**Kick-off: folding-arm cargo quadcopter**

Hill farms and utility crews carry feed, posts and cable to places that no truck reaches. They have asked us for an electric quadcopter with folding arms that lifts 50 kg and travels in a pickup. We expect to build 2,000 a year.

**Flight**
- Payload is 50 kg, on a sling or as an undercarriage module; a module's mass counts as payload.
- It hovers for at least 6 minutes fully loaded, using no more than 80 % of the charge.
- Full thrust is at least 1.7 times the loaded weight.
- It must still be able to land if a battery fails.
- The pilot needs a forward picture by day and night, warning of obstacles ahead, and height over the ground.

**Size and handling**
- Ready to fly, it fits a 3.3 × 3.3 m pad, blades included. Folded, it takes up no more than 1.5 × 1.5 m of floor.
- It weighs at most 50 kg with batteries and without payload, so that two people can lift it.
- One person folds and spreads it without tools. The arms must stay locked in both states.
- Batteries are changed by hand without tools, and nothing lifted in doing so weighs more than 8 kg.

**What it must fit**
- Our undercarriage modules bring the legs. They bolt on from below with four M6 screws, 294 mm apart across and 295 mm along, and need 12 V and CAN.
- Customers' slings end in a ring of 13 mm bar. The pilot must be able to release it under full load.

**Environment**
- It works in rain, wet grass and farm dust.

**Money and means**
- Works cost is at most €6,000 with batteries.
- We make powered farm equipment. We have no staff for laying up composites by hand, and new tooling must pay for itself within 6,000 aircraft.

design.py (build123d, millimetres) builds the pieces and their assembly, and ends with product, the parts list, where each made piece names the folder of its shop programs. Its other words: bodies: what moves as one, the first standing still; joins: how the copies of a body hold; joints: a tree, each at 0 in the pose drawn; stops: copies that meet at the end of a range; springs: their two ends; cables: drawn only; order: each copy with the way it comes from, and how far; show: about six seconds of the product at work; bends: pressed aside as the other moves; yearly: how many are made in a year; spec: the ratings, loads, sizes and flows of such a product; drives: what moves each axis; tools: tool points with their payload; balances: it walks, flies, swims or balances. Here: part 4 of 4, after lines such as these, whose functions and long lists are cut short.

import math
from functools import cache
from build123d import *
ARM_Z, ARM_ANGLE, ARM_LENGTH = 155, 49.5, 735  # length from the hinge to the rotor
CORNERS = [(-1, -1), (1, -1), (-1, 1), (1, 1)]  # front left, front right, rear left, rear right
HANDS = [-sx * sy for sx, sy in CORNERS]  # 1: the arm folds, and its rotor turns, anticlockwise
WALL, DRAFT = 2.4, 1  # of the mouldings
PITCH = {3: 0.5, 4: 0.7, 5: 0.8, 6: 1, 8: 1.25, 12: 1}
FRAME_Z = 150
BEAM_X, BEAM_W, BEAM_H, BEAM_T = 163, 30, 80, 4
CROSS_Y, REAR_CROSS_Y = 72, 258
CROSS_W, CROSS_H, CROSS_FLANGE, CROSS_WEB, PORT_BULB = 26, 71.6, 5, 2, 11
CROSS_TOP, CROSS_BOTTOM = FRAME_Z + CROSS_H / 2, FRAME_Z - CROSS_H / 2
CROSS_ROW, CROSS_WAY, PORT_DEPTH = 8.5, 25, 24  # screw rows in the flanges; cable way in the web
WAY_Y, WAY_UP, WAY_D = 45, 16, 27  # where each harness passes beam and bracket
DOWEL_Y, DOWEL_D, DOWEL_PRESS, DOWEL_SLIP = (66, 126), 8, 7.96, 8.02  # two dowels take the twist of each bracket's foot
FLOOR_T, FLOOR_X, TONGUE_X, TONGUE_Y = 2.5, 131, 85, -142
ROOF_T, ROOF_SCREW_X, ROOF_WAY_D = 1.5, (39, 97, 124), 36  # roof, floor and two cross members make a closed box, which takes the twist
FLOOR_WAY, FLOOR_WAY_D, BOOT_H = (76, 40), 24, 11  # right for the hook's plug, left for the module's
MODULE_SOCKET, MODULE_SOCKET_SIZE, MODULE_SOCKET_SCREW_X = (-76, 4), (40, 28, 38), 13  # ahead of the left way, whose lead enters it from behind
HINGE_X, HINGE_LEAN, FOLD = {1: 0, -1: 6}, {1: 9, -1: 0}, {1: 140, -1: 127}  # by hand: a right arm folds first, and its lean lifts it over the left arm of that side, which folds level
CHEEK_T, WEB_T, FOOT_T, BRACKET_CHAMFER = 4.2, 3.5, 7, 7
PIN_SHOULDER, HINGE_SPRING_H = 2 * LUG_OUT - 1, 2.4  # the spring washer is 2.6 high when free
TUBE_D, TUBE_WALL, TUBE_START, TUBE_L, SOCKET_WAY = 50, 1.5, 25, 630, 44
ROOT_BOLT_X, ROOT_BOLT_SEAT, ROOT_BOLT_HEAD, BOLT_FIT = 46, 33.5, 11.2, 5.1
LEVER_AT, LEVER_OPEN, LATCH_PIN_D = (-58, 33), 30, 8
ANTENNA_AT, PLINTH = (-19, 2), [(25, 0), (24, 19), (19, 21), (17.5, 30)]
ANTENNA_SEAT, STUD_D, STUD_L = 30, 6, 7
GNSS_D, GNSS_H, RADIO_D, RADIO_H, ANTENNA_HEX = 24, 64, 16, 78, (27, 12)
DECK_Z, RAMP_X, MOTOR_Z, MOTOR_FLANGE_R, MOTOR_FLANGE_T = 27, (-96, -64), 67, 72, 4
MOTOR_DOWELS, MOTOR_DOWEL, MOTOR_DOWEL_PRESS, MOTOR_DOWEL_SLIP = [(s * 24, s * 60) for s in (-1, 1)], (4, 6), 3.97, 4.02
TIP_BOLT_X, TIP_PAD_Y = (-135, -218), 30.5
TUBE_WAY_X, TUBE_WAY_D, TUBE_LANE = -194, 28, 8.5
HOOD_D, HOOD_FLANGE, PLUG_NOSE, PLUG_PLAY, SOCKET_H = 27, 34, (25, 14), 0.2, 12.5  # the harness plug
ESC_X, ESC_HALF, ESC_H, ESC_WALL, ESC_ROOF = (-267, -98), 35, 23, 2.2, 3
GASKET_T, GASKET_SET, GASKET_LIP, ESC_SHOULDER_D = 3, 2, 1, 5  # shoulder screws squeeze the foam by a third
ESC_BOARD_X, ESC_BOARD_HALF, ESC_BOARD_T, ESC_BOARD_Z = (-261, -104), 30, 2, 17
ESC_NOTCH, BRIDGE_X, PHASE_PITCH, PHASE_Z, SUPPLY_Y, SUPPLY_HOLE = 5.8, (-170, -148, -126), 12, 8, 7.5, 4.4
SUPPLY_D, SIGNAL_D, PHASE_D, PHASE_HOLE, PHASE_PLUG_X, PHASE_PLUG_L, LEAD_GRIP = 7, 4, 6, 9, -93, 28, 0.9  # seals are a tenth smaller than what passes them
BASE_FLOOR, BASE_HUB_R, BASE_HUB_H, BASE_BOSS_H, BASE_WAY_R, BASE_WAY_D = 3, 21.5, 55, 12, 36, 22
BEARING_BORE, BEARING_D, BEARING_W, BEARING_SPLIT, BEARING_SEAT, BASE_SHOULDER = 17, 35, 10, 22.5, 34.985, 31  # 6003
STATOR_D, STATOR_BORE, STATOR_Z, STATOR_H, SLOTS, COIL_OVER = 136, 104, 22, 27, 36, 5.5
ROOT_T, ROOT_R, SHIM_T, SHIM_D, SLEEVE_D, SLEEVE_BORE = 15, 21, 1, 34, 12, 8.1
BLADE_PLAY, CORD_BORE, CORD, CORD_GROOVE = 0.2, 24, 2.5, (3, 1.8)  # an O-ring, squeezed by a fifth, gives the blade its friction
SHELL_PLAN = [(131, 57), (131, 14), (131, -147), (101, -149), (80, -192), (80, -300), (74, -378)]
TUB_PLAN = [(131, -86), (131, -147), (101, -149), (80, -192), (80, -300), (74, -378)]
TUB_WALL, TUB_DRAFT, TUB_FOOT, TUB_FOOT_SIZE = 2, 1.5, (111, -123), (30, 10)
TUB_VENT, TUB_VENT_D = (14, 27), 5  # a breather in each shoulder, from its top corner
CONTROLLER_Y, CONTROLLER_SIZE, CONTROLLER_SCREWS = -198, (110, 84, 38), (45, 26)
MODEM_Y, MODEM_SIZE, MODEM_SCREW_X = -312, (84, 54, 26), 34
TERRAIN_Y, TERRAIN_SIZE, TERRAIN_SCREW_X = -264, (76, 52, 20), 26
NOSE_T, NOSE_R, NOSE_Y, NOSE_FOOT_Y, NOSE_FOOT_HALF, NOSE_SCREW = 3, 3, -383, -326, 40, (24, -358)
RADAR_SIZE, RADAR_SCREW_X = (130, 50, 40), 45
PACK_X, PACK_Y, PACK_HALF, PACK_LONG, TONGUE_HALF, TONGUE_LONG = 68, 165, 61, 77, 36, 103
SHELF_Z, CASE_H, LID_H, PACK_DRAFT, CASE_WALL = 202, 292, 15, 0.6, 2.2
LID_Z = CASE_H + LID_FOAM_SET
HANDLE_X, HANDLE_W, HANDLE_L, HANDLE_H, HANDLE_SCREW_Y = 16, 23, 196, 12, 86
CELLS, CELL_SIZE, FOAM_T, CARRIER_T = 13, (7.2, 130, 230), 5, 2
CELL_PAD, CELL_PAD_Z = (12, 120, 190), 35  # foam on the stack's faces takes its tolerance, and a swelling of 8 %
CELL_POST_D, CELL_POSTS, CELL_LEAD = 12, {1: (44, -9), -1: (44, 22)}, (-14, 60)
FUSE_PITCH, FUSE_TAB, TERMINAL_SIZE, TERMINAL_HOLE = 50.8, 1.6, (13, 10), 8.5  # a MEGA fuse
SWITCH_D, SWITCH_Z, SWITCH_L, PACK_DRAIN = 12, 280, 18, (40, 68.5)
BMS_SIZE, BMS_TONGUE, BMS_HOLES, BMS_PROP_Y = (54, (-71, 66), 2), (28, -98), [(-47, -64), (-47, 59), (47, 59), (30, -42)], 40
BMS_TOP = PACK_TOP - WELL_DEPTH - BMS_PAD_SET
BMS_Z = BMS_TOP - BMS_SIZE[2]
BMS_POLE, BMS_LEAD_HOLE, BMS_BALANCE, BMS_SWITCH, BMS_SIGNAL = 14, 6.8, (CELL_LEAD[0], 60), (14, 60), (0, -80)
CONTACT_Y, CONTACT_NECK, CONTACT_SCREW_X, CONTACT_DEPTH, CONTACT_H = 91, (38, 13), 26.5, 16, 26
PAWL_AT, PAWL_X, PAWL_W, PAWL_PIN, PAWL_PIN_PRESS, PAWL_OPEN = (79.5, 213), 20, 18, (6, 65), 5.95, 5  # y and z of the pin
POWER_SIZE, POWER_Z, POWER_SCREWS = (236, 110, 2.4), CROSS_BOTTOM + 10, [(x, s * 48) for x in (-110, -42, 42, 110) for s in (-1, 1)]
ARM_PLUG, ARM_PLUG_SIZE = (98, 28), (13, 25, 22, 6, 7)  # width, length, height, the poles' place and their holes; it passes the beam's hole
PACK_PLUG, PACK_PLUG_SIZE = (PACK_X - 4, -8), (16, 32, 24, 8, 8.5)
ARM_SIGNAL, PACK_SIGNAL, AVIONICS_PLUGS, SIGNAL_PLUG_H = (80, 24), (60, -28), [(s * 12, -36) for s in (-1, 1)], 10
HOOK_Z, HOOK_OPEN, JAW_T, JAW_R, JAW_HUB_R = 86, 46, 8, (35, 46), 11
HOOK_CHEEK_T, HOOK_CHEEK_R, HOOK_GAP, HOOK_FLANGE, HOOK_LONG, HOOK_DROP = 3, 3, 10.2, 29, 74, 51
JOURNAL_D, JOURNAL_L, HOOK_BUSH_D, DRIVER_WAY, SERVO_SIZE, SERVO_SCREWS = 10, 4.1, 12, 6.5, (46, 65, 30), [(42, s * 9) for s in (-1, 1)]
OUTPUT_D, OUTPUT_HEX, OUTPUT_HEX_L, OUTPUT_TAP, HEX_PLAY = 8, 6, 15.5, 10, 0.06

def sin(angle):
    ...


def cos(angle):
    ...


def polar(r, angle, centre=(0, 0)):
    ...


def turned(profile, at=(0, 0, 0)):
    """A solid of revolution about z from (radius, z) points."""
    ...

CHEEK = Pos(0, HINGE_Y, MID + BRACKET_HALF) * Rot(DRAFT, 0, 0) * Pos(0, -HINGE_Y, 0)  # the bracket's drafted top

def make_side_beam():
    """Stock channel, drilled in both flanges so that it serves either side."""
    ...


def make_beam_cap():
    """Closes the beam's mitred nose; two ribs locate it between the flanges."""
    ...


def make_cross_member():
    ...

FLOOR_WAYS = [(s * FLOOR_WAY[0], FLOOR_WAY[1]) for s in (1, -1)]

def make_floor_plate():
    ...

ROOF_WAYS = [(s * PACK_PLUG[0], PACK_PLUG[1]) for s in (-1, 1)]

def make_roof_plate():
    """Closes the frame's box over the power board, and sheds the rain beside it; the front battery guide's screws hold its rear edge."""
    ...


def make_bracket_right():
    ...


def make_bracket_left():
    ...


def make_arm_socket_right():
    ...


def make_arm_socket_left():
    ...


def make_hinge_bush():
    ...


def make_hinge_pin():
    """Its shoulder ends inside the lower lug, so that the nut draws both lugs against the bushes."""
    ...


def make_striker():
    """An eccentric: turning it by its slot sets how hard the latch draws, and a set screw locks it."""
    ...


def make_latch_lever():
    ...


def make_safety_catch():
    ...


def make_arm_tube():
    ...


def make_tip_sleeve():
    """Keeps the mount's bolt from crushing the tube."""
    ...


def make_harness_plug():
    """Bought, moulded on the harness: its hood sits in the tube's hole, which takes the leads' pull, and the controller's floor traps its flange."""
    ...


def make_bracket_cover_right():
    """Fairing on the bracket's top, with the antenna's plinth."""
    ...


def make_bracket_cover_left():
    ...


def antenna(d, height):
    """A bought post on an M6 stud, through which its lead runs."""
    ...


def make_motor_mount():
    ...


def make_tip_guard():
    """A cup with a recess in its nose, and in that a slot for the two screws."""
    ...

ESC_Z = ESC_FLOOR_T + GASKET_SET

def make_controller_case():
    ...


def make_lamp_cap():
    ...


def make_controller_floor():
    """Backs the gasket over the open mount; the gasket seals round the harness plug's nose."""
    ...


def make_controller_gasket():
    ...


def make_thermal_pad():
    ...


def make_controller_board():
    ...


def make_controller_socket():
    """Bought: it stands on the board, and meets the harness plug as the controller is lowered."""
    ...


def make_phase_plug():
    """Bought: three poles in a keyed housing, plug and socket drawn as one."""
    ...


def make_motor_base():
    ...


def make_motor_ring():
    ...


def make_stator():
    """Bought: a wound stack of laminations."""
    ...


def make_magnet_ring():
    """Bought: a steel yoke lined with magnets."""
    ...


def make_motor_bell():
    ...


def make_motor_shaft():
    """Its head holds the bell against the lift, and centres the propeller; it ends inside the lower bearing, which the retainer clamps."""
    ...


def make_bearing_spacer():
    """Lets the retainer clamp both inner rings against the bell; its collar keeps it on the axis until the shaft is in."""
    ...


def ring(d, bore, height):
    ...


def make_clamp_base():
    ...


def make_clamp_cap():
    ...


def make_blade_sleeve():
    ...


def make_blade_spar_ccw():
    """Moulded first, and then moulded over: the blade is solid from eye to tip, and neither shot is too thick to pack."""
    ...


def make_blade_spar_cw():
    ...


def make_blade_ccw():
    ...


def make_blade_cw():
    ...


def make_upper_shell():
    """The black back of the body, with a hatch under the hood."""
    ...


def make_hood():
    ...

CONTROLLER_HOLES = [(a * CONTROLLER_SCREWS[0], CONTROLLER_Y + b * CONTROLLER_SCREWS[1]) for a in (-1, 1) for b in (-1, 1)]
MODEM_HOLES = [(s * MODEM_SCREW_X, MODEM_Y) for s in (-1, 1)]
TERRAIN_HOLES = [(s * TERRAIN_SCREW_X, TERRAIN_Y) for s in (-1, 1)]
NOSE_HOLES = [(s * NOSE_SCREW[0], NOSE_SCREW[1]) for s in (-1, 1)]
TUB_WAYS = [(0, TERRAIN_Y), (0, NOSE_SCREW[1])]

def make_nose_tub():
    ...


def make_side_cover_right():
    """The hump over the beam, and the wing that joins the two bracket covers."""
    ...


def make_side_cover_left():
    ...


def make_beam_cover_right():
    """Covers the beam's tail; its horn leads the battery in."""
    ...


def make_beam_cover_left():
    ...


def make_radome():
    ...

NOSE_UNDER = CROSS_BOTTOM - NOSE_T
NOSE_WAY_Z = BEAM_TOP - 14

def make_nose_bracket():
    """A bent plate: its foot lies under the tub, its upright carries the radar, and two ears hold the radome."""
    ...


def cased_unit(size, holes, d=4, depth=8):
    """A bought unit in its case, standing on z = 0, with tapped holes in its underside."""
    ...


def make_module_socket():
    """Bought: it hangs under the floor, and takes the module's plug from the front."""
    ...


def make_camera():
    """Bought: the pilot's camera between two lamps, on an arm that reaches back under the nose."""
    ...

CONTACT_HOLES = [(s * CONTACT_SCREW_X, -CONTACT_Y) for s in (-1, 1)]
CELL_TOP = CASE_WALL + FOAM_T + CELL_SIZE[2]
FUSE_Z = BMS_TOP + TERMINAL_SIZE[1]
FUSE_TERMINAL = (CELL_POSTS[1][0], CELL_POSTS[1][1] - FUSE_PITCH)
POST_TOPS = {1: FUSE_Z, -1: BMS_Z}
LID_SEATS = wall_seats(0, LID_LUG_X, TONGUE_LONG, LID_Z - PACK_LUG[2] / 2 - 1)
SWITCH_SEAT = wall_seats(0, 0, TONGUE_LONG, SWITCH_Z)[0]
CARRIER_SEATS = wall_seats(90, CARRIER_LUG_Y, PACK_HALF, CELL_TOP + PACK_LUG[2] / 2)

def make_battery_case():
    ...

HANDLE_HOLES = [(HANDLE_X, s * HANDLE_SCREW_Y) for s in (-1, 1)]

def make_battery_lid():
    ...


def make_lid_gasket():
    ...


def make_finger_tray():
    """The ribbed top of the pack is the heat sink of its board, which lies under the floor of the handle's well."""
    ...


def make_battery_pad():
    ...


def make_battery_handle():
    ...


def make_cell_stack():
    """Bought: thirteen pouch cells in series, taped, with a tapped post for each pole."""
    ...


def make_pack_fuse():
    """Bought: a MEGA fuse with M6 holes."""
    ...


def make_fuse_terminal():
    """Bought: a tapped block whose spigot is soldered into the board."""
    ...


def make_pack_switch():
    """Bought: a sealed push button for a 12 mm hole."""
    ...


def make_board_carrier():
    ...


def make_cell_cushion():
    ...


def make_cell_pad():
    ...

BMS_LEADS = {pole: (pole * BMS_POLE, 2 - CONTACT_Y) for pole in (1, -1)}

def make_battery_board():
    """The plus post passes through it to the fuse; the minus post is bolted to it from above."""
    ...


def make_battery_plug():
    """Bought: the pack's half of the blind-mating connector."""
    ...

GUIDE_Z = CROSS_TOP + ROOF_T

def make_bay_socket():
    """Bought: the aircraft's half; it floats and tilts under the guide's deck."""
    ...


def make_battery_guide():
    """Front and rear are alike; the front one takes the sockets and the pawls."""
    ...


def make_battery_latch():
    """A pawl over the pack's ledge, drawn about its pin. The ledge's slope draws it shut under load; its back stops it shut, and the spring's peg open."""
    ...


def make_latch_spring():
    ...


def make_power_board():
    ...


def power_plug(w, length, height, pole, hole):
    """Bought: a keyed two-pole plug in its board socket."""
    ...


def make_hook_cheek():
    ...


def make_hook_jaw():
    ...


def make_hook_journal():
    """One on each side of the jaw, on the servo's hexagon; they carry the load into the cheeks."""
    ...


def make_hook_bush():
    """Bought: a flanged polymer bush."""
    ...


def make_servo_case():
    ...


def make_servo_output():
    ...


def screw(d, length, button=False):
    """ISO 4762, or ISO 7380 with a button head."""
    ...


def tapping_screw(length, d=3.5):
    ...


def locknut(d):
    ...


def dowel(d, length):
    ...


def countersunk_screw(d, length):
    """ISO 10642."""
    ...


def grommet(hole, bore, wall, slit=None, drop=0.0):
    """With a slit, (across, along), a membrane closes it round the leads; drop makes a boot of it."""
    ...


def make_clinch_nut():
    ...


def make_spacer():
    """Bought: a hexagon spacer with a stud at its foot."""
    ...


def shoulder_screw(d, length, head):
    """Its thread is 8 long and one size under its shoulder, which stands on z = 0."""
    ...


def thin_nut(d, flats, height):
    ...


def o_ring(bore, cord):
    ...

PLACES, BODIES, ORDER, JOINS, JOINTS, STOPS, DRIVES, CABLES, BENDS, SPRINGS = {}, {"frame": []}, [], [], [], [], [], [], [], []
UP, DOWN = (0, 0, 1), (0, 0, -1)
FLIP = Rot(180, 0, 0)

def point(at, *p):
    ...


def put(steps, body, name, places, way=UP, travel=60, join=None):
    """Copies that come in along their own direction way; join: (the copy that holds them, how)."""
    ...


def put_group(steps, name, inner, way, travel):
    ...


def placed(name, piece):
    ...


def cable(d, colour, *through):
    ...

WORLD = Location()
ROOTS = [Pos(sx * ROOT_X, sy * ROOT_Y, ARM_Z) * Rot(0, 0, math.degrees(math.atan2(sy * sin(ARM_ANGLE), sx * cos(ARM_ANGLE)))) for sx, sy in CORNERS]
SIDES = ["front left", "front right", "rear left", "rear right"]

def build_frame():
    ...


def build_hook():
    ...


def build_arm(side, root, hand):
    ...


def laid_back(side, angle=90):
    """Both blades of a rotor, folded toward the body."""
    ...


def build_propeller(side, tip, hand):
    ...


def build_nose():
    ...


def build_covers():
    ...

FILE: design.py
def build_battery(side, s, pawl):
    body, steps, at = f"{side} battery", [], Pos(s * PACK_X, PACK_Y, 0)
    case = put(steps, body, "Battery case", at)
    put(steps, body, "Battery plug", at * Pos(0, -CONTACT_Y, SHELF_Z + CASE_WALL), travel=110)
    put(steps, body, "Sunk screw", [at * Pos(*p, SHELF_Z) * FLIP for p in CONTACT_HOLES], travel=20)
    put(steps, body, "Cell cushion", at * Pos(0, 0, CASE_WALL), travel=310, join=(case, "glue"))
    padded, cells = [], at * Pos(0, 0, CASE_WALL + FOAM_T)
    stacked = put(padded, body, "Cell stack", cells)
    put(padded, body, "Cell pad", [cells * Rot(0, 0, turn) * Plane.YZ.offset(CELLS * CELL_SIZE[0] / 2).location * Pos(0, CELL_PAD_Z + CELL_PAD[2] / 2) for turn in (0, 180)], travel=20, join=(stacked, "glue"))
    put_group(steps, f"{side} cells", padded, UP, 310)
    put(steps, body, "Board carrier", at * Pos(0, 0, CELL_TOP), travel=100)
    put(steps, body, "Battery screw", [at * seat for seat in CARRIER_SEATS], travel=20)
    fitted, fuse = [], at * Pos(*FUSE_TERMINAL, FUSE_Z)
    board = put(fitted, body, "Battery board", at * Pos(0, 0, BMS_Z))
    put(fitted, body, "Fuse terminal", at * Pos(*FUSE_TERMINAL, BMS_TOP), travel=20, join=(board, "solder"))
    put(fitted, body, "Battery pad", at * Pos(0, 0, BMS_TOP), travel=20, join=(board, "glue"))
    put_group(steps, f"{side} battery board", fitted, UP, 40)
    put(steps, body, "Battery screw", [at * Pos(*p, BMS_TOP) for p in BMS_HOLES], travel=40)
    put(steps, body, "Pack fuse", fuse, travel=30)
    put(steps, body, "Fuse screw", [*(fuse * Pos(0, y, FUSE_TAB) for y in (0, FUSE_PITCH)), at * Pos(*CELL_POSTS[-1], BMS_TOP)], travel=40)
    put(steps, body, "Pack switch", at * SWITCH_SEAT, travel=30)
    put(steps, body, "Switch nut", at * SWITCH_SEAT * Pos(0, 0, -CASE_WALL) * FLIP, travel=17)
    put(steps, body, "Lid gasket", at * Pos(0, 0, CASE_H), travel=20, join=(case, "glue"))
    top, lid = [], at * Pos(0, 0, LID_Z) * Rot(0, 0, 90 - 90 * s)
    cover = put(top, body, "Battery lid", lid)
    put(top, body, "Finger tray", lid * Pos(0, 0, LID_H), travel=40, join=(cover, "glue"))
    put(top, body, "Battery handle", lid * Pos(HANDLE_X, 0, LID_H), travel=20)
    put(top, body, "Handle screw", [lid * Pos(*p, LID_H - WALL) * FLIP for p in HANDLE_HOLES], travel=30)
    put_group(steps, f"{side} lid", top, UP, 40)
    put(steps, body, "Battery screw", [at * seat for seat in LID_SEATS], travel=20)
    put_group(ORDER, body, steps, UP, 340)
    JOINTS.append({"name": body, "type": "slide", "on": "frame", "moves": body, "at": point(at, 0, 0, SHELF_Z), "axis": list(UP), "range": [0, 320], "comes_out": True,
                   "after": {f"{body} latch": PAWL_OPEN}, "holds_by": "hand"})


build_frame()
build_hook()
build_nose()
TIPS = [build_arm(*arm) for arm in zip(SIDES, ROOTS, HANDS)]
PAWLS = build_covers()
for arm in zip(SIDES, TIPS, HANDS):
    build_propeller(*arm)
build_battery("left", -1, PAWLS["left"])
build_battery("right", 1, PAWLS["right"])


# ---- Cables
# 48 V rail: two packs in parallel, 275 A in loaded hover, and 860 A for two seconds at full thrust; one pack alone must carry the hover until the aircraft has landed, at up to 341 A, for which its 300 A plugs are still too small.
#   Cells -> 500 A fuse -> battery board -> blind-mating plug -> 25 mm2 pair -> power board -> 10 mm2 pair in each arm -> harness plug -> controller board, 70 A, 215 A peak.
# Each pack: its push button wakes the board, which pre-charges the rail and switches on; the button's ring shows the charge. Three signal contacts in the plug carry CAN, which reports
#   charge, cell voltages and temperatures, and the arming line. While that line is high the button is locked, and the board only warns; on the ground it cuts off at too much current or heat, or too few volts.
# 12 V rails, each with its own fuse and converter on the power board: two of 1 A, either of which runs the flight controller, in two cables that also double CAN and arming line;
#   3 A for modem, both radars and camera (1.8 A); 3 A for hook servo or module.
# Each motor: three 8 mm2 phase leads with one keyed plug, from the bridge on its controller board, which makes its own 12 V and 3.3 V, and finds the rotor's angle from the three phase currents and voltages.
#   Loaded hover is 230 N at 1520 rpm, 15 N m and 90 A in a phase; full thrust is 520 N at 2300 rpm, 35 N m and 210 A.
# Each controller: CAN pair and arming line from the flight controller, by way of the power board; the remote stop drops that line, which locks the gate drivers after 0.1 s.
# Hook servo: 12 V and pulse from the power board. Module: 12 V and CAN, at a socket beside it. Radars, camera and modem: one cable each from the flight controller.
# Satellite antennas: coax to the flight controller. Radio antennas: coax to the modem.
POWER_TOP = POWER_Z + POWER_SIZE[2]
PLUG_TOP, WAY_Z, UNIT_FLOOR = POWER_TOP + ARM_PLUG_SIZE[2], FRAME_Z + WAY_UP, CROSS_BOTTOM + TUB_WALL
ALONG, BACK, AHEAD, ASTERN = (1, 0, 0), (-1, 0, 0), (0, -1, 0), (0, 1, 0)
COIL_X, COIL_LEAD, COIL_R, COIL_TURNS = (ROOT_BOLT_X + 8 - ARM_LENGTH, TIP_BOLT_X[1] - 30), 52, 16, 3
CONTROLLER_REAR, CONTROLLER_FRONT = (CONTROLLER_Y + s * CONTROLLER_SIZE[1] / 2 for s in (1, -1))


def fixed(*points):
    """Points of a cable in the frame, each with its direction."""
    return [("frame", WORLD, p, way) for p, way in points]


def slack(lane):
    """A lead's preformed coil in the tube, as points with their directions; it pays out what the fold takes."""
    (x0, x1), start, step = COIL_X, math.degrees(math.atan2(TUBE_LANE, lane)), (COIL_X[1] - COIL_X[0] - 2 * COIL_LEAD) / (4 * COIL_TURNS - 2)
    turns = [((x0 + COIL_LEAD + k * step, *polar(COIL_R, start + 90 * (k + 1))), (2 * step / math.pi, *polar(COIL_R, start + 90 * (k + 2)))) for k in range(4 * COIL_TURNS - 1)]
    return [((x0, lane, TUBE_LANE), ALONG), *turns, ((x1, lane, TUBE_LANE), ALONG)]

def wire_arm(side, corner, root, tip, hand):
    """The leads lie one above the other through the beam, and side by side over the tube's bolts."""
    (sx, sy), arm = corner, f"{side} arm"
    body = lambda *points: fixed(*(((sx * x, sy * y, z), (sx * u, sy * v, w)) for (x, y, z), (u, v, w) in points))
    channel = lambda *points: [("frame", root, (x, hand * y, z), (u, hand * v, w)) for (x, y, z), (u, v, w) in points]
    through_beam = lambda up, s: [*body(((BEAM_X + 1, WAY_Y, WAY_Z + up), (s * cos(36), s * sin(36), 0))),
                                  *channel(((-150, 34, WAY_Z + up - ARM_Z), (s, -s * 0.06, 0)), ((-95, 16, WAY_Z + up - ARM_Z), (s, -s * 0.3, 0)))]
    plus, minus = ((ARM_PLUG[0], ARM_PLUG[1] + pole * ARM_PLUG_SIZE[3], PLUG_TOP) for pole in (1, -1))
    for d, colour, up, (x, y, z), lane in ((SUPPLY_D, "red", 4.3, plus, -SUPPLY_Y), (SUPPLY_D, "black", -3.1, minus, SUPPLY_Y), (SIGNAL_D, "grey", -8.9, (*ARM_SIGNAL, POWER_TOP), 0)):
        rise = max(3.15 * d, WAY_Z + up - z, PLUG_TOP + 12 - z)
        cable(d, colour, *body(((x, y, z), UP), ((x + rise, y, z + rise), ALONG)), *through_beam(up, 1), (arm, tip, (TUBE_START - ARM_LENGTH, lane, TUBE_LANE), ALONG),
              *((arm, tip, *on) for on in slack(lane)), (arm, tip, (TUBE_WAY_X - math.sqrt(HOOD_D**2 / 4 - lane**2), lane, TUBE_LANE), ALONG))
    coils, deck, board = MOTOR_Z + STATOR_Z + STATOR_H + 4.5, DECK_Z + ESC_Z + PHASE_Z, DECK_Z + ESC_Z + ESC_BOARD_Z - ESC_BOARD_T
    for x, y in zip(BRIDGE_X, (-PHASE_PITCH, PHASE_PITCH, 0)):
        cable(PHASE_D, "black", (arm, tip, (x - 6, 0, board - PHASE_D / 2), ALONG), (arm, tip, (min(x + 30, ESC_X[1] - 5), y, deck), ALONG), (arm, tip, (PHASE_PLUG_X, y, deck), ALONG))
        cable(PHASE_D, "black", (arm, tip, (PHASE_PLUG_X + PHASE_PLUG_L, y, deck), ALONG),
              (arm, tip, (-BASE_WAY_R, y / 2, MOTOR_Z), UP), (arm, tip, (-BASE_WAY_R, y * 0.8, coils - 20), UP), (arm, tip, (-STATOR_BORE / 2 - 4, y, coils), BACK))
    stud, lane = (CHEEK * Pos(*ANTENNA_AT, -STUD_L)).position, 6 if sy < 0 else 9.5
    if sy < 0:
        ends = [((118, 22, WAY_Z + 14), BACK), ((30, 36, WAY_Z + 6), (-1, 0.7, -0.4)), ((lane, CROSS_Y, FRAME_Z - 4), ASTERN), ((20, -CONTROLLER_REAR, FRAME_Z - 8), ASTERN)]
    else:
        ends = [((118, 22, WAY_Z + 15), (-1, 0, 0)), ((55, 20, WAY_Z + 14), (-1, -0.3, 0)), ((25, -32, WAY_Z + 10), (-0.4, -1, -0.3)), ((lane - 4, -CROSS_Y, FRAME_Z + 6), AHEAD), ((lane, CONTROLLER_REAR, FRAME_Z + 12), AHEAD),
                ((30, CONTROLLER_FRONT, FRAME_Z + 12), AHEAD), ((30, MODEM_Y + MODEM_SIZE[1] / 2, UNIT_FLOOR + 16), AHEAD)]
    cable(2.5, "black", *channel((tuple(stud), DOWN), ((stud.X - 10, stud.Y, stud.Z - 10), BACK)), *through_beam(9.4, -1)[::-1], *body(*ends))


def wire_battery(side, s):
    pack = Pos(s * PACK_X, PACK_Y, 0)
    inside = lambda *points: [(f"{side} battery", pack, p, way) for p, way in points]
    plug, socket, (x, y) = SHELF_Z + CASE_WALL + CONTACT_H, GUIDE_Z + 5.6, ROOF_WAYS[s > 0]
    arch = lambda lane: [((s * PACK_X + lane, PACK_Y - CONTACT_Y - 9, socket), AHEAD), ((s * PACK_X + lane, SHELL_PLAN[0][1] - 1, socket), AHEAD), ((x + lane, y + 28, socket + 23), AHEAD), ((x + lane, y, GUIDE_Z), DOWN)]
    for pole, colour in ((1, "red"), (-1, "black")):
        lane = pole * PACK_PLUG_SIZE[3]
        cable(9, colour, *inside(((*BMS_LEADS[pole], BMS_Z), DOWN), ((*BMS_LEADS[pole], plug), DOWN)))
        cable(9, colour, *fixed(*arch(lane), ((x + lane, y, POWER_TOP + PACK_PLUG_SIZE[2]), DOWN)))
    cable(SIGNAL_D, "grey", *inside(((*BMS_SIGNAL, BMS_Z), DOWN), ((0, -CONTACT_Y, plug), DOWN)))
    cable(SIGNAL_D, "grey", *fixed(*arch(0), ((s * PACK_SIGNAL[0], PACK_SIGNAL[1], POWER_TOP + SIGNAL_PLUG_H), DOWN), ((s * PACK_SIGNAL[0], PACK_SIGNAL[1], POWER_TOP), DOWN)))
    cable(3, "white", *inside(((0, TONGUE_LONG - SWITCH_L, SWITCH_Z), AHEAD), ((9, BMS_SWITCH[1] + 10, BMS_TOP + 17), (0.4, -1, 0)), ((*BMS_SWITCH, BMS_TOP + 6), DOWN), ((*BMS_SWITCH, BMS_TOP), DOWN)))
    (x, y), behind = CELL_LEAD, BMS_BALANCE[1] + 26
    cable(4, "white", *inside(((x, y, CELL_TOP), UP), ((x, behind, BMS_TOP), UP), ((x, behind - 13, BMS_TOP + 21), AHEAD), ((*BMS_BALANCE, BMS_TOP + 8), DOWN), ((*BMS_BALANCE, BMS_TOP), DOWN)))


def wire_nose():
    low, high, over = UNIT_FLOOR + 16, UNIT_FLOOR + 28, UNIT_FLOOR + MODEM_SIZE[2] + 5
    for x, y in AVIONICS_PLUGS:
        cable(5, "grey", *fixed(((x, y, POWER_TOP), UP), ((x / 2, y - 22, FRAME_Z - 2), (-x / 60, -1, 0)), ((x / 4, -CROSS_Y, FRAME_Z - 2), AHEAD), ((x / 2, CONTROLLER_REAR, high - 4), AHEAD)))
    cable(4, "grey", *fixed(((15, CONTROLLER_FRONT, low), AHEAD), ((15, MODEM_Y + MODEM_SIZE[1] / 2, low), AHEAD)))
    cable(4, "grey", *fixed(((0, CONTROLLER_FRONT, low + 4), AHEAD), ((*TUB_WAYS[0], UNIT_FLOOR), DOWN), ((*TUB_WAYS[0], CROSS_BOTTOM), DOWN)))
    cable(4, "grey", *fixed(((-12, CONTROLLER_FRONT, high), AHEAD), ((0, TUB_WAYS[1][1] + 24, over), AHEAD), ((*TUB_WAYS[1], UNIT_FLOOR + 4), DOWN), ((*TUB_WAYS[1], NOSE_UNDER), DOWN)))
    cable(4, "grey", *fixed(((8, CONTROLLER_FRONT, high), AHEAD), ((0, TUB_PLAN[-1][1] + 6, NOSE_WAY_Z), AHEAD), ((0, NOSE_Y - NOSE_T, NOSE_WAY_Z), AHEAD)))
    servo = HOOK_GAP / 2 + HOOK_CHEEK_T + SERVO_SIZE[0]
    cable(4, "grey", *fixed(((*FLOOR_WAY, POWER_Z), DOWN), ((*FLOOR_WAY, HOOK_Z + 10), DOWN), ((servo, FLOOR_WAY[1], HOOK_Z - 6), BACK)))
    behind = MODULE_SOCKET[1] + MODULE_SOCKET_SIZE[1] / 2
    cable(4, "grey", *fixed(((*FLOOR_WAYS[1], POWER_Z), DOWN), ((*FLOOR_WAYS[1], HOOK_Z + 10), DOWN), ((MODULE_SOCKET[0], behind, HOOK_Z - 6), AHEAD)))


for arm in zip(SIDES, CORNERS, ROOTS, TIPS, HANDS):
    wire_arm(*arm)
wire_battery("left", -1)
wire_battery("right", 1)
wire_nose()

if __name__ == "__main__":
    assembly = Compound(children=[
        *placed("Side beam", make_side_beam()),  # Side beam
        *placed("Beam cap", make_beam_cap()),  # Beam cap
        *placed("Cross member", make_cross_member()),  # Cross member
        *placed("Floor plate", make_floor_plate()),  # Floor plate
        *placed("Roof plate", make_roof_plate()),  # Roof plate
        *placed("Bracket right", make_bracket_right()),  # Bracket right
        *placed("Bracket left", make_bracket_left()),  # Bracket left
        *placed("Arm socket right", make_arm_socket_right()),  # Arm socket right
        *placed("Arm socket left", make_arm_socket_left()),  # Arm socket left
        *placed("Hinge bush", make_hinge_bush()),  # Hinge bush
        *placed("Hinge pin", make_hinge_pin()),  # Hinge pin
        *placed("Striker", make_striker()),  # Striker
        *placed("Latch lever", make_latch_lever()),  # Latch lever
        *placed("Safety catch", make_safety_catch()),  # Safety catch
        *placed("Arm tube", make_arm_tube()),  # Arm tube
        *placed("Tip sleeve", make_tip_sleeve()),  # Tip sleeve
        *placed("Bracket cover right", make_bracket_cover_right()),  # Bracket cover right
        *placed("Bracket cover left", make_bracket_cover_left()),  # Bracket cover left
        *placed("Motor mount", make_motor_mount()),  # Motor mount
        *placed("Tip guard", make_tip_guard()),  # Tip guard
        *placed("Controller case", make_controller_case()),  # Controller case
        *placed("Lamp cap", make_lamp_cap()),  # Lamp cap
        *placed("Controller floor", make_controller_floor()),  # Controller floor
        *placed("Controller gasket", make_controller_gasket()),  # Controller gasket
        *placed("Thermal pad", make_thermal_pad()),  # Thermal pad
        *placed("Controller board", make_controller_board()),  # Controller board
        *placed("Motor base", make_motor_base()),  # Motor base
        *placed("Motor ring", make_motor_ring()),  # Motor ring
        *placed("Motor bell", make_motor_bell()),  # Motor bell
        *placed("Motor shaft", make_motor_shaft()),  # Motor shaft
        *placed("Bearing spacer", make_bearing_spacer()),  # Bearing spacer
        *placed("Clamp base", make_clamp_base()),  # Clamp base
        *placed("Clamp cap", make_clamp_cap()),  # Clamp cap
        *placed("Blade sleeve", make_blade_sleeve()),  # Blade sleeve
        *placed("Blade spar CCW", make_blade_spar_ccw()),  # Blade spar CCW
        *placed("Blade spar CW", make_blade_spar_cw()),  # Blade spar CW
        *placed("Blade CCW", make_blade_ccw()),  # Blade CCW
        *placed("Blade CW", make_blade_cw()),  # Blade CW
        *placed("Upper shell", make_upper_shell()),  # Upper shell
        *placed("Hood", make_hood()),  # Hood
        *placed("Nose tub", make_nose_tub()),  # Nose tub
        *placed("Side cover right", make_side_cover_right()),  # Side cover right
        *placed("Side cover left", make_side_cover_left()),  # Side cover left
        *placed("Beam cover right", make_beam_cover_right()),  # Beam cover right
        *placed("Beam cover left", make_beam_cover_left()),  # Beam cover left
        *placed("Radome", make_radome()),  # Radome
        *placed("Nose bracket", make_nose_bracket()),  # Nose bracket
        *placed("Battery guide", make_battery_guide()),  # Battery guide
        *placed("Battery latch", make_battery_latch()),  # Battery latch
        *placed("Latch spring", make_latch_spring()),  # Latch spring
        *placed("Battery case", make_battery_case()),  # Battery case
        *placed("Battery lid", make_battery_lid()),  # Battery lid
        *placed("Lid gasket", make_lid_gasket()),  # Lid gasket
        *placed("Finger tray", make_finger_tray()),  # Finger tray
        *placed("Battery handle", make_battery_handle()),  # Battery handle
        *placed("Cell cushion", make_cell_cushion()),  # Cell cushion
        *placed("Cell pad", make_cell_pad()),  # Cell pad
        *placed("Board carrier", make_board_carrier()),  # Board carrier
        *placed("Battery board", make_battery_board()),  # Battery board
        *placed("Battery pad", make_battery_pad()),  # Battery pad
        *placed("Power board", make_power_board()),  # Power board
        *placed("Hook cheek", make_hook_cheek()),  # Hook cheek
        *placed("Hook jaw", make_hook_jaw()),  # Hook jaw
        *placed("Hook journal", make_hook_journal()),  # Hook journal
        *placed("Frame screw", screw(6, 25)),  # Frame screw
        *placed("Bracket screw", screw(6, 30)),  # Bracket screw
        *placed("Bracket bolt", screw(6, 20)),  # Bracket bolt
        *placed("Floor screw", screw(5, 8, True)),  # Floor screw
        *placed("Hook screw", screw(5, 12, True)),  # Hook screw
        *placed("Board screw", screw(3, 8)),  # Board screw
        *placed("Servo screw", screw(3, 8)),  # Servo screw
        *placed("Output screw", screw(4, 8, True)),  # Output screw
        *placed("Ring screw", screw(3, 6)),  # Ring screw
        *placed("Retainer screw", screw(8, 16, True)),  # Retainer screw
        *placed("Motor screw", screw(6, 16)),  # Motor screw
        *placed("Controller board screw", screw(3, 6)),  # Controller board screw
        *placed("Controller screw", shoulder_screw(ESC_SHOULDER_D, ESC_H + GASKET_SET, 9)),  # Controller screw
        *placed("Root bolt", countersunk_screw(5, 65)),  # Root bolt
        *placed("Tip bolt", screw(5, 70)),  # Tip bolt
        *placed("Guard screw", screw(4, 8, True)),  # Guard screw
        *placed("Catch screw", screw(4, 6, True)),  # Catch screw
        *placed("Cover screw", screw(4, 8, True)),  # Cover screw
        *placed("Guide screw", screw(4, 10, True)),  # Guide screw
        *placed("Side cover screw", screw(4, 10, True)),  # Side cover screw
        *placed("Tub screw", screw(4, 12, True)),  # Tub screw
        *placed("Fuse screw", screw(6, 10, True)),  # Fuse screw
        *placed("Striker screw", turned([(0, -5), (1.55, -5), (2, -4.5), (2, 0), (0, 0)])),  # Striker screw
        *placed("Unit screw", screw(4, 8, True)),  # Unit screw
        *placed("Camera screw", screw(4, 12, True)),  # Camera screw
        *placed("Clamp screw", screw(5, 16, True)),  # Clamp screw
        *placed("Blade bolt", screw(8, 45, True)),  # Blade bolt
        *placed("Propeller screw", screw(6, 40, True)),  # Propeller screw
        *placed("Bracket nut", locknut(6)),  # Bracket nut
        *placed("Tip nut", locknut(5)),  # Tip nut
        *placed("Hinge nut", locknut(8)),  # Hinge nut
        *placed("Blade nut", locknut(8)),  # Blade nut
        *placed("Tub nut", locknut(4)),  # Tub nut
        *placed("Switch nut", thin_nut(SWITCH_D, 14, 2.5)),  # Switch nut
        *placed("Hinge spring", turned([(4.2, HINGE_SPRING_H - 2), (9, 0), (9, 2), (4.2, HINGE_SPRING_H)])),  # Hinge spring
        *placed("Blade O-ring", o_ring(CORD_BORE, CORD)),  # Blade O-ring
        *placed("Tapping screw", tapping_screw(13)),  # Tapping screw
        *placed("Handle screw", tapping_screw(9.5)),  # Handle screw
        *placed("Battery screw", tapping_screw(9.5, 2.9)),  # Battery screw
        *placed("Trim screw", tapping_screw(6.5)),  # Trim screw
        *placed("Sunk screw", countersunk_screw(3, 8)),  # Sunk screw
        *placed("Bracket dowel", dowel(DOWEL_D, 12)),  # Bracket dowel
        *placed("Latch pin", dowel(LATCH_PIN_D, 84)),  # Latch pin
        *placed("Pawl pin", dowel(*PAWL_PIN)),  # Pawl pin
        *placed("Motor dowel", dowel(*MOTOR_DOWEL)),  # Motor dowel
        *placed("Module nut", make_clinch_nut()),  # Module nut
        *placed("Fuse terminal", make_fuse_terminal()),  # Fuse terminal
        *placed("Board spacer", make_spacer()),  # Board spacer
        *placed("Bearing outer ring", ring(BEARING_D, BEARING_SPLIT, BEARING_W)),  # Bearing outer ring
        *placed("Bearing inner ring", ring(BEARING_SPLIT, BEARING_BORE, BEARING_W)),  # Bearing inner ring
        *placed("Shaft retainer", ring(22, 8.4, 2)),  # Shaft retainer
        *placed("Blade washer", ring(SHIM_D, SLEEVE_D + 0.1, SHIM_T)),  # Blade washer
        *placed("Hook bush", make_hook_bush()),  # Hook bush
        *placed("Stator", make_stator()),  # Stator
        *placed("Magnet ring", make_magnet_ring()),  # Magnet ring
        *placed("Satellite antenna", antenna(GNSS_D, GNSS_H)),  # Satellite antenna
        *placed("Radio antenna", antenna(RADIO_D, RADIO_H)),  # Radio antenna
        *placed("Flight controller", cased_unit(CONTROLLER_SIZE, [(x, y - CONTROLLER_Y) for x, y in CONTROLLER_HOLES])),  # Flight controller
        *placed("Modem", cased_unit(MODEM_SIZE, [(x, 0) for x, _ in MODEM_HOLES])),  # Modem
        *placed("Terrain radar", cased_unit(TERRAIN_SIZE, [(x, 0) for x, _ in TERRAIN_HOLES])),  # Terrain radar
        *placed("Obstacle radar", cased_unit(RADAR_SIZE, [(s * RADAR_SCREW_X, 0) for s in (-1, 1)])),  # Obstacle radar
        *placed("Camera", make_camera()),  # Camera
        *placed("Module socket", make_module_socket()),  # Module socket
        *placed("Power plug", power_plug(*ARM_PLUG_SIZE)),  # Power plug
        *placed("Pack plug", power_plug(*PACK_PLUG_SIZE)),  # Pack plug
        *placed("Harness plug", make_harness_plug()),  # Harness plug
        *placed("Controller socket", make_controller_socket()),  # Controller socket
        *placed("Bay socket", make_bay_socket()),  # Bay socket
        *placed("Battery plug", make_battery_plug()),  # Battery plug
        *placed("Cell stack", make_cell_stack()),  # Cell stack
        *placed("Pack fuse", make_pack_fuse()),  # Pack fuse
        *placed("Pack switch", make_pack_switch()),  # Pack switch
        *placed("Phase plug", make_phase_plug()),  # Phase plug
        *placed("Servo case", make_servo_case()),  # Servo case
        *placed("Servo output", make_servo_output()),  # Servo output
        *placed("Web grommet", grommet(CROSS_WAY, 20, CROSS_WEB)),  # Web grommet
        *placed("Floor grommet", grommet(FLOOR_WAY_D, FLOOR_WAY_D - 2.4, FLOOR_T, (SIGNAL_D + 0.2, SIGNAL_D), BOOT_H)),  # Floor grommet
        *placed("Roof grommet", grommet(ROOF_WAY_D, ROOF_WAY_D - 3, ROOF_T, (9, 25.5))),  # Roof grommet
        *placed("Blind grommet", grommet(CROSS_WAY, 20, CROSS_WEB, (0, 0))),  # Blind grommet
        *placed("Breather", grommet(TUB_VENT_D, 3, TUB_WALL, (0, 0))),  # Breather
        *placed("Phase grommet", grommet(PHASE_HOLE, LEAD_GRIP * PHASE_D, ESC_WALL + 0.5)),  # Phase grommet
        *placed("Motor grommet", grommet(BASE_WAY_D, 19, BASE_FLOOR)),  # Motor grommet
        *placed("Harness grommet", grommet(WAY_D, 25, BEAM_T + FOOT_T, (23, 10))),  # Harness grommet
    ])

BLACK, GRAPHITE, GREY, BLUE, BOARD = "#242426 plastic", "#333335 plastic", "#4c504c plastic", "#0a9cf0 plastic", "green plastic"
BLACK_PAINT, BLACK_METAL, BLACK_SCREW, BRIGHT_SCREW = "#202022 paint", "#1c1c1e paint", {"finish": "blackened steel"}, {"finish": "zinc steel"}
MOTOR, SERVO = "frameless outer-rotor motor 136 x 27, 70 rpm/V, 48 V 4000 W", "sealed brushless servo 12 V 3 A, 15 N m"


def made(folder, material, finish, **more):
    return {"folder": folder, "material": material, "finish": finish, **more}


def unit(name, material, finish, grams, **more):
    return {"bought": name, "material": material, "finish": finish, "grams": grams, **more}


def thread(d, start, end, male=False):
    return {"male": male, "d": d, "pitch": PITCH[d], "from": list(start), "to": list(end)}


def tapped(holes, depth=8, d=4):
    return [thread(d, (*at, 0), (*at, depth)) for at in holes]


ANTENNA_STUD = [thread(STUD_D, (0, 0, 5 - ANTENNA_SEAT), (0, 0, -ANTENNA_SEAT - STUD_L), male=True)]
RIGHT_ARMS, LEFT_ARMS = ([side for side, hand in zip(SIDES, HANDS) if hand == turn] for turn in (1, -1))

product = {
    "name": "Folding-arm cargo quadcopter",
    "yearly": 2000,
    "pieces": {
        "Side beam": made("side_beam", "aluminium 6061-T6", BLACK_METAL),
        "Beam cap": made("beam_cap", "PC-ABS", BLACK),
        "Cross member": made("cross_member", "aluminium 6061-T6", BLACK_METAL),
        "Floor plate": made("floor_plate", "aluminium 5052-H32", BLACK_METAL),
        "Roof plate": made("roof_plate", "aluminium 5052-H32", BLACK_METAL),
        "Bracket right": made("bracket_right", "aluminium A380", BLACK_PAINT),
        "Bracket left": made("bracket_left", "aluminium A380", BLACK_PAINT),
        "Arm socket right": made("arm_socket_right", "aluminium 6061-T6", BLACK_METAL),
        "Arm socket left": made("arm_socket_left", "aluminium 6061-T6", BLACK_METAL),
        "Hinge bush": made("hinge_bush", "phosphor bronze", "phosphor bronze"),
        "Hinge pin": made("hinge_pin", "stainless steel 420", "stainless steel"),
        "Striker": made("striker", "stainless steel 420", "stainless steel"),
        "Latch lever": made("latch_lever", "aluminium A380", BLACK_PAINT),
        "Safety catch": made("safety_catch", "stainless spring steel 301", "stainless steel", flexible=True),
        "Arm tube": made("arm_tube", "aluminium 6061-T6", "#101012 paint"),
        "Tip sleeve": made("tip_sleeve", "aluminium 6061-T6", "aluminium"),
        "Bracket cover right": made("bracket_cover_right", "PC-ABS", BLACK),
        "Bracket cover left": made("bracket_cover_left", "PC-ABS", BLACK),
        "Motor mount": made("motor_mount", "aluminium A380", BLACK_PAINT),
        "Tip guard": made("tip_guard", "PA6", BLUE),
        "Controller case": made("controller_case", "aluminium A380", BLACK_PAINT),
        "Lamp cap": made("lamp_cap", "PC", "#d4d6d8 plastic"),
        "Controller floor": made("controller_floor", "aluminium 5052-H32", BLACK_METAL),
        "Controller gasket": made("controller_gasket", "foam", "black rubber"),  # closed-cell EPDM
        "Thermal pad": made("thermal_pad", "silicone", "grey rubber"),  # a self-adhesive, ceramic-filled gap pad of 5 W/m K
        "Controller board": made("controller_board", "FR4", BOARD),
        "Motor base": made("motor_base", "aluminium A380", BLACK_PAINT),
        "Motor ring": made("motor_ring", "PA6-GF30", BLACK),
        "Motor bell": made("motor_bell", "aluminium A380", BLACK_PAINT),
        "Motor shaft": made("motor_shaft", "stainless steel 420", "stainless steel"),
        "Bearing spacer": made("bearing_spacer", "aluminium 6061-T6", "aluminium"),
        "Clamp base": made("clamp_base", "aluminium 7075-T6", BLACK_METAL),
        "Clamp cap": made("clamp_cap", "aluminium 7075-T6", BLACK_METAL),
        "Blade sleeve": made("blade_sleeve", "stainless steel 303", "stainless steel"),
        "Blade spar CCW": made("blade_spar_ccw", "PA6-GF30", GRAPHITE),
        "Blade spar CW": made("blade_spar_cw", "PA6-GF30", GRAPHITE),
        "Blade CCW": made("blade_ccw", "PA6-GF30", GRAPHITE),
        "Blade CW": made("blade_cw", "PA6-GF30", GRAPHITE),
        "Upper shell": made("upper_shell", "PC-ABS", BLACK),
        "Hood": made("hood", "PC-ABS", BLUE),
        "Nose tub": made("nose_tub", "PA6-GF30", BLACK),
        "Side cover right": made("side_cover_right", "PC-ABS", BLACK),
        "Side cover left": made("side_cover_left", "PC-ABS", BLACK),
        "Beam cover right": made("beam_cover_right", "PC-ABS", BLACK),
        "Beam cover left": made("beam_cover_left", "PC-ABS", BLACK),
        "Radome": made("radome", "ASA", GRAPHITE),
        "Nose bracket": made("nose_bracket", "aluminium 5052-H32", BLACK_METAL),
        "Battery guide": made("battery_guide", "PA6-GF30", BLACK),
        "Battery latch": made("battery_latch", "PA6-GF30", BLACK),
        "Latch spring": made("latch_spring", "stainless steel 304", "stainless steel"),
        "Battery case": made("battery_case", "PC-ABS V0", GREY),
        "Battery lid": made("battery_lid", "PC-ABS V0", BLUE),
        "Lid gasket": made("lid_gasket", "foam", "black rubber"),
        "Finger tray": made("finger_tray", "aluminium A380", "#565a56 paint"),
        "Battery handle": made("battery_handle", "PA6-GF30", BLACK),
        "Cell cushion": made("cell_cushion", "foam", "black rubber"),
        "Cell pad": made("cell_pad", "foam", "black rubber"),
        "Board carrier": made("board_carrier", "PC-ABS V0", BLACK),
        "Battery board": made("battery_board", "FR4", BOARD),
        "Battery pad": made("battery_pad", "silicone", "grey rubber"),
        "Power board": made("power_board", "FR4", BLACK),
        "Hook cheek": made("hook_cheek", "aluminium 5052-H32", BLACK_METAL),
        "Hook jaw": made("hook_jaw", "stainless steel 304", "stainless steel"),
        "Hook journal": made("hook_journal", "stainless steel 303", "stainless steel"),
        # Each machine screw that has no locknut carries a locking patch (DIN 267-28)
        "Frame screw": {"bought": "ISO4762 M6x25", **BLACK_SCREW},
        "Bracket screw": {"bought": "ISO4762 M6x30", **BLACK_SCREW},
        "Bracket bolt": {"bought": "ISO4762 M6x20", **BLACK_SCREW},
        "Floor screw": {"bought": "ISO7380 M5x8", **BLACK_SCREW},
        "Hook screw": {"bought": "ISO7380 M5x12", **BLACK_SCREW},
        "Board screw": {"bought": "ISO4762 M3x8", **BLACK_SCREW},
        "Servo screw": {"bought": "ISO4762 M3x8", **BLACK_SCREW},
        "Output screw": {"bought": "ISO7380 M4x8", **BLACK_SCREW},
        "Ring screw": {"bought": "ISO4762 M3x6", **BLACK_SCREW},
        "Retainer screw": {"bought": "ISO7380 M8x16", **BLACK_SCREW},
        "Motor screw": {"bought": "ISO4762 M6x16", **BRIGHT_SCREW},
        "Controller board screw": {"bought": "ISO4762 M3x6", **BLACK_SCREW},
        "Controller screw": unit("shoulder screw 5 x 25, M4", "alloy steel 42CrMo4", "blackened steel", 5, threads=[thread(4, (0, 0, 0), (0, 0, -8), male=True)]),
        "Root bolt": {"bought": "ISO10642 M5x65", **BLACK_SCREW},
        "Tip bolt": {"bought": "ISO4762 M5x70", **BRIGHT_SCREW},
        "Guard screw": {"bought": "ISO7380 M4x8", **BLACK_SCREW},
        "Catch screw": {"bought": "ISO7380 M4x6", **BLACK_SCREW},
        "Cover screw": {"bought": "ISO7380 M4x8", **BLACK_SCREW},
        "Guide screw": {"bought": "ISO7380 M4x10", **BLACK_SCREW},
        "Side cover screw": {"bought": "ISO7380 M4x10", **BLACK_SCREW},
        "Tub screw": {"bought": "ISO7380 M4x12", **BLACK_SCREW},
        "Fuse screw": {"bought": "ISO7380 M6x10"},
        "Striker screw": {"bought": "ISO4026 M4x5"},
        "Unit screw": {"bought": "ISO7380 M4x8", **BLACK_SCREW},
        "Camera screw": {"bought": "ISO7380 M4x12", **BLACK_SCREW},

        "Clamp screw": {"bought": "ISO7380 M5x16", **BRIGHT_SCREW},
        "Blade bolt": {"bought": "ISO7380 M8x45", **BRIGHT_SCREW},
        "Propeller screw": {"bought": "ISO7380 M6x40", **BLACK_SCREW},
        "Bracket nut": {"bought": "ISO7040 M6"},
        "Tip nut": {"bought": "ISO7040 M5"},
        "Hinge nut": {"bought": "ISO7040 M8"},
        "Blade nut": {"bought": "ISO7040 M8"},
        "Tub nut": {"bought": "ISO10511 M4"},
        "Switch nut": unit("panel nut M12 x 1", "brass C360", "nickel", 1, threads=[thread(SWITCH_D, (0, 0, 0), (0, 0, 2.5))]),
        "Hinge spring": unit("conical spring washer DIN 6796 8.4 x 18 x 2", "spring steel", "zinc steel", 3),
        "Blade O-ring": {"bought": "ORING 24x2.5"},
        "Tapping screw": {"bought": "TAPPING 3.5x13"},
        "Handle screw": {"bought": "TAPPING 3.5x9.5"},
        "Battery screw": {"bought": "TAPPING 2.9x9.5", **BLACK_SCREW},
        "Trim screw": {"bought": "TAPPING 3.5x6.5", **BRIGHT_SCREW},
        "Sunk screw": {"bought": "ISO10642 M3x8"},
        "Bracket dowel": {"bought": "ISO2338 8x12"},
        "Latch pin": {"bought": "ISO2338 8x84"},
        "Pawl pin": {"bought": "ISO2338 6x65"},
        "Motor dowel": {"bought": "ISO2338 4x6"},
        "Module nut": {"bought": "CLINCH M6"},
        "Fuse terminal": unit("board terminal M6, 350 A", "brass C360", "tin", 12, threads=[thread(6, (0, 0, -BMS_SIZE[2]), (0, 0, TERMINAL_SIZE[1]))]),
        "Board spacer": unit("hexagon spacer M3 x 10, male and female", "brass C360", "brass", 2,
                              threads=[thread(3, (0, 0, 0), (0, 0, -4), male=True), thread(3, (0, 0, 10), (0, 0, 3))]),
        "Bearing outer ring": {"bought": "BEARING 6003"},
        "Bearing inner ring": {"bought": "BEARING 6003"},
        "Shaft retainer": unit("washer 8.4 x 22 x 2", "stainless steel 304", "stainless steel", 5),
        "Blade washer": unit("polymer thrust washer 12 x 34 x 1", "acetal (POM)", "dark grey plastic", 2),
        "Hook bush": unit("flanged polymer bush 10 x 12 x 4", "acetal (POM)", "grey plastic", 0.5),
        "Stator": unit(MOTOR, "electrical steel M270-35A", "copper", 800),
        "Magnet ring": unit(MOTOR, "mild steel S235", "nickel", 400),
        "Satellite antenna": unit("helix antenna, dual-band GNSS", "ASA", BLACK, 45, threads=ANTENNA_STUD),
        "Radio antenna": unit("dipole antenna 800 and 1400 MHz", "ASA", BLACK, 35, threads=ANTENNA_STUD),
        "Flight controller": unit("flight controller with damped IMU, route computer and RTK receiver, two inputs, 12 V 10 W", "aluminium 6061-T6", "dark grey paint", 320,
                                  threads=tapped([(x, y - CONTROLLER_Y) for x, y in CONTROLLER_HOLES])),
        "Modem": unit("radio modem 12 V 8.5 W", "aluminium 6061-T6", "grey paint", 140, threads=tapped([(x, 0) for x, _ in MODEM_HOLES])),
        "Terrain radar": unit("radar altimeter 12 V 1.5 W", "ASA", BLACK, 80, threads=tapped([(x, 0) for x, _ in TERRAIN_HOLES])),
        "Obstacle radar": unit("obstacle radar 12 V 6 W", "aluminium 6061-T6", "grey paint", 280, threads=tapped([(s * RADAR_SCREW_X, 0) for s in (-1, 1)])),
        "Camera": unit("pilot camera with two lamps, 12 V 5 W", "ASA", BLACK, 170, threads=tapped(NOSE_HOLES, -9)),
        "Module socket": unit("sealed keyed socket, 12 V 3 A and CAN, with its mating plug", "PA6-GF30 V0", BLACK, 40, threads=tapped([(s * MODULE_SOCKET_SCREW_X, 0) for s in (-1, 1)])),
        "Power plug": unit("keyed plug and board socket, two poles, 140 A, 280 A peak", "PA6-GF30 V0", "#e0b020 plastic", 28),  # only the socket is soldered, and the plug pulls off; both are drawn as one piece
        "Pack plug": unit("keyed plug and board socket, two poles, 300 A, 500 A peak", "PA6-GF30 V0", "#e0b020 plastic", 45),
        "Harness plug": unit("keyed angle plug, two poles of 120 A, 250 A peak, and four signal contacts", "PA6-GF30 V0", BLACK, 28),
        "Controller socket": unit("keyed board socket, two poles of 120 A, 250 A peak, and four signal contacts", "PA6-GF30 V0", BLACK, 10),
        "Phase plug": unit("keyed plug and socket, three poles, 150 A, 250 A peak", "PA6-GF30 V0", BLACK, 36),
        "Pack fuse": unit("bolt-down fuse MEGA 70 V 500 A", "copper", "tin", 14),
        "Pack switch": unit("sealed push button 12 mm with ring lamp, momentary, IP67", "stainless steel 304", "stainless steel", 7, threads=[thread(SWITCH_D, (0, 0, 0), (0, 0, -10), male=True)]),
        "Bay socket": unit("blind-mating battery socket 60 V 300 A, 500 A peak, with three signal contacts", "PBT-GF30 V0", BLACK, 55),
        "Battery plug": unit("blind-mating battery plug 60 V 300 A, 500 A peak, with three signal contacts", "PBT-GF30 V0", BLACK, 60, threads=tapped([(x, 0) for x, _ in CONTACT_HOLES], d=3)),
        "Cell stack": unit("stack of 13 lithium pouch cells 48 V 20 Ah, 25 C peak, with thermistor", "aluminium 3003-H14", "aluminium", 5600,
                           threads=[thread(6, (*at, top), (*at, top - 12)) for pole, at in CELL_POSTS.items() for top in [POST_TOPS[pole] - CELL_TOP + CELL_SIZE[2]]]),
        "Servo case": unit(SERVO, "aluminium 6061-T6", "dark grey paint", 150, threads=[thread(3, (0, *at), (8, *at)) for at in SERVO_SCREWS]),
        "Servo output": unit(SERVO, "stainless steel 304", "stainless steel", 8, threads=[thread(4, (0, 0, OUTPUT_HEX_L), (0, 0, OUTPUT_HEX_L - OUTPUT_TAP))]),
        "Web grommet": unit("grommet 20 x 25 x 2", "rubber EPDM", "black rubber", 1.5),
        "Floor grommet": unit("sealing boot 4 x 24 x 2.5", "rubber EPDM", "black rubber", 2),
        "Roof grommet": unit("membrane grommet 36 x 1.5, slit", "rubber EPDM", "black rubber", 2),
        "Blind grommet": unit("blind grommet 25 x 2", "rubber EPDM", "black rubber", 2),
        "Breather": unit("snap-in breather plug 5 x 2, with a membrane", "silicone", "black rubber", 0.2),
        "Phase grommet": unit("grommet 5.4 x 9 x 3", "silicone", "black rubber", 0.3),
        "Motor grommet": unit("grommet 19 x 22 x 3", "silicone", "black rubber", 1),
        "Harness grommet": unit("membrane grommet 27 x 11, slit", "rubber EPDM", "black rubber", 1.5),
    },
    "bodies": BODIES,
    "joins": JOINS,
    "joints": JOINTS,
    "stops": STOPS,
    "bends": BENDS,
    "springs": SPRINGS,
    "drives": DRIVES,
    "tools": [{"on": "Hook jaw-1", "at": [0, 0, HOOK_Z - JAW_R[0]], "payload_kg": 50}],
    "balances": True,  # it flies; its legs belong to the exchangeable module, and without one it rests on the packs and the arms' tips
    "cables": CABLES,
    "order": ORDER,
    "show": [
        {"move": {f"{side} rotor": 1080 for side in SIDES}, "seconds": 1.5, "steady": True},
        {"move": {**{f"{side} rotor": 1800 for side in SIDES}, "load hook": HOOK_OPEN}, "seconds": 1, "steady": True},
        {"move": {"load hook": 0, **{f"{side} latch": LEVER_OPEN for side in SIDES}, **laid_back(RIGHT_ARMS[0]), **laid_back(RIGHT_ARMS[1])}, "seconds": 0.8},
        {"move": {f"{side} fold": FOLD[1] for side in RIGHT_ARMS}, "seconds": 1.2},
        {"move": {**{f"{side} fold": FOLD[-1] for side in LEFT_ARMS}, **laid_back(LEFT_ARMS[0], 78), **laid_back(LEFT_ARMS[1], 78)}, "seconds": 1.2},
        {"move": {**{f"{side} latch": 0 for side in SIDES}, **laid_back(LEFT_ARMS[0]), **laid_back(LEFT_ARMS[1])}, "seconds": 0.5},
    ],
    "spec": {"grams": 39600,
             "volts": 48, "loads": [{"on": "Hook jaw-1", "newtons": 490, "way": list(DOWN), "at": [0, 0, HOOK_Z - JAW_R[0]]},
                                    {"on": "Motor mount-1", "newtons": 540, "way": list(UP), "at": point(TIPS[0], 0, 0, MOTOR_Z)}]},
}
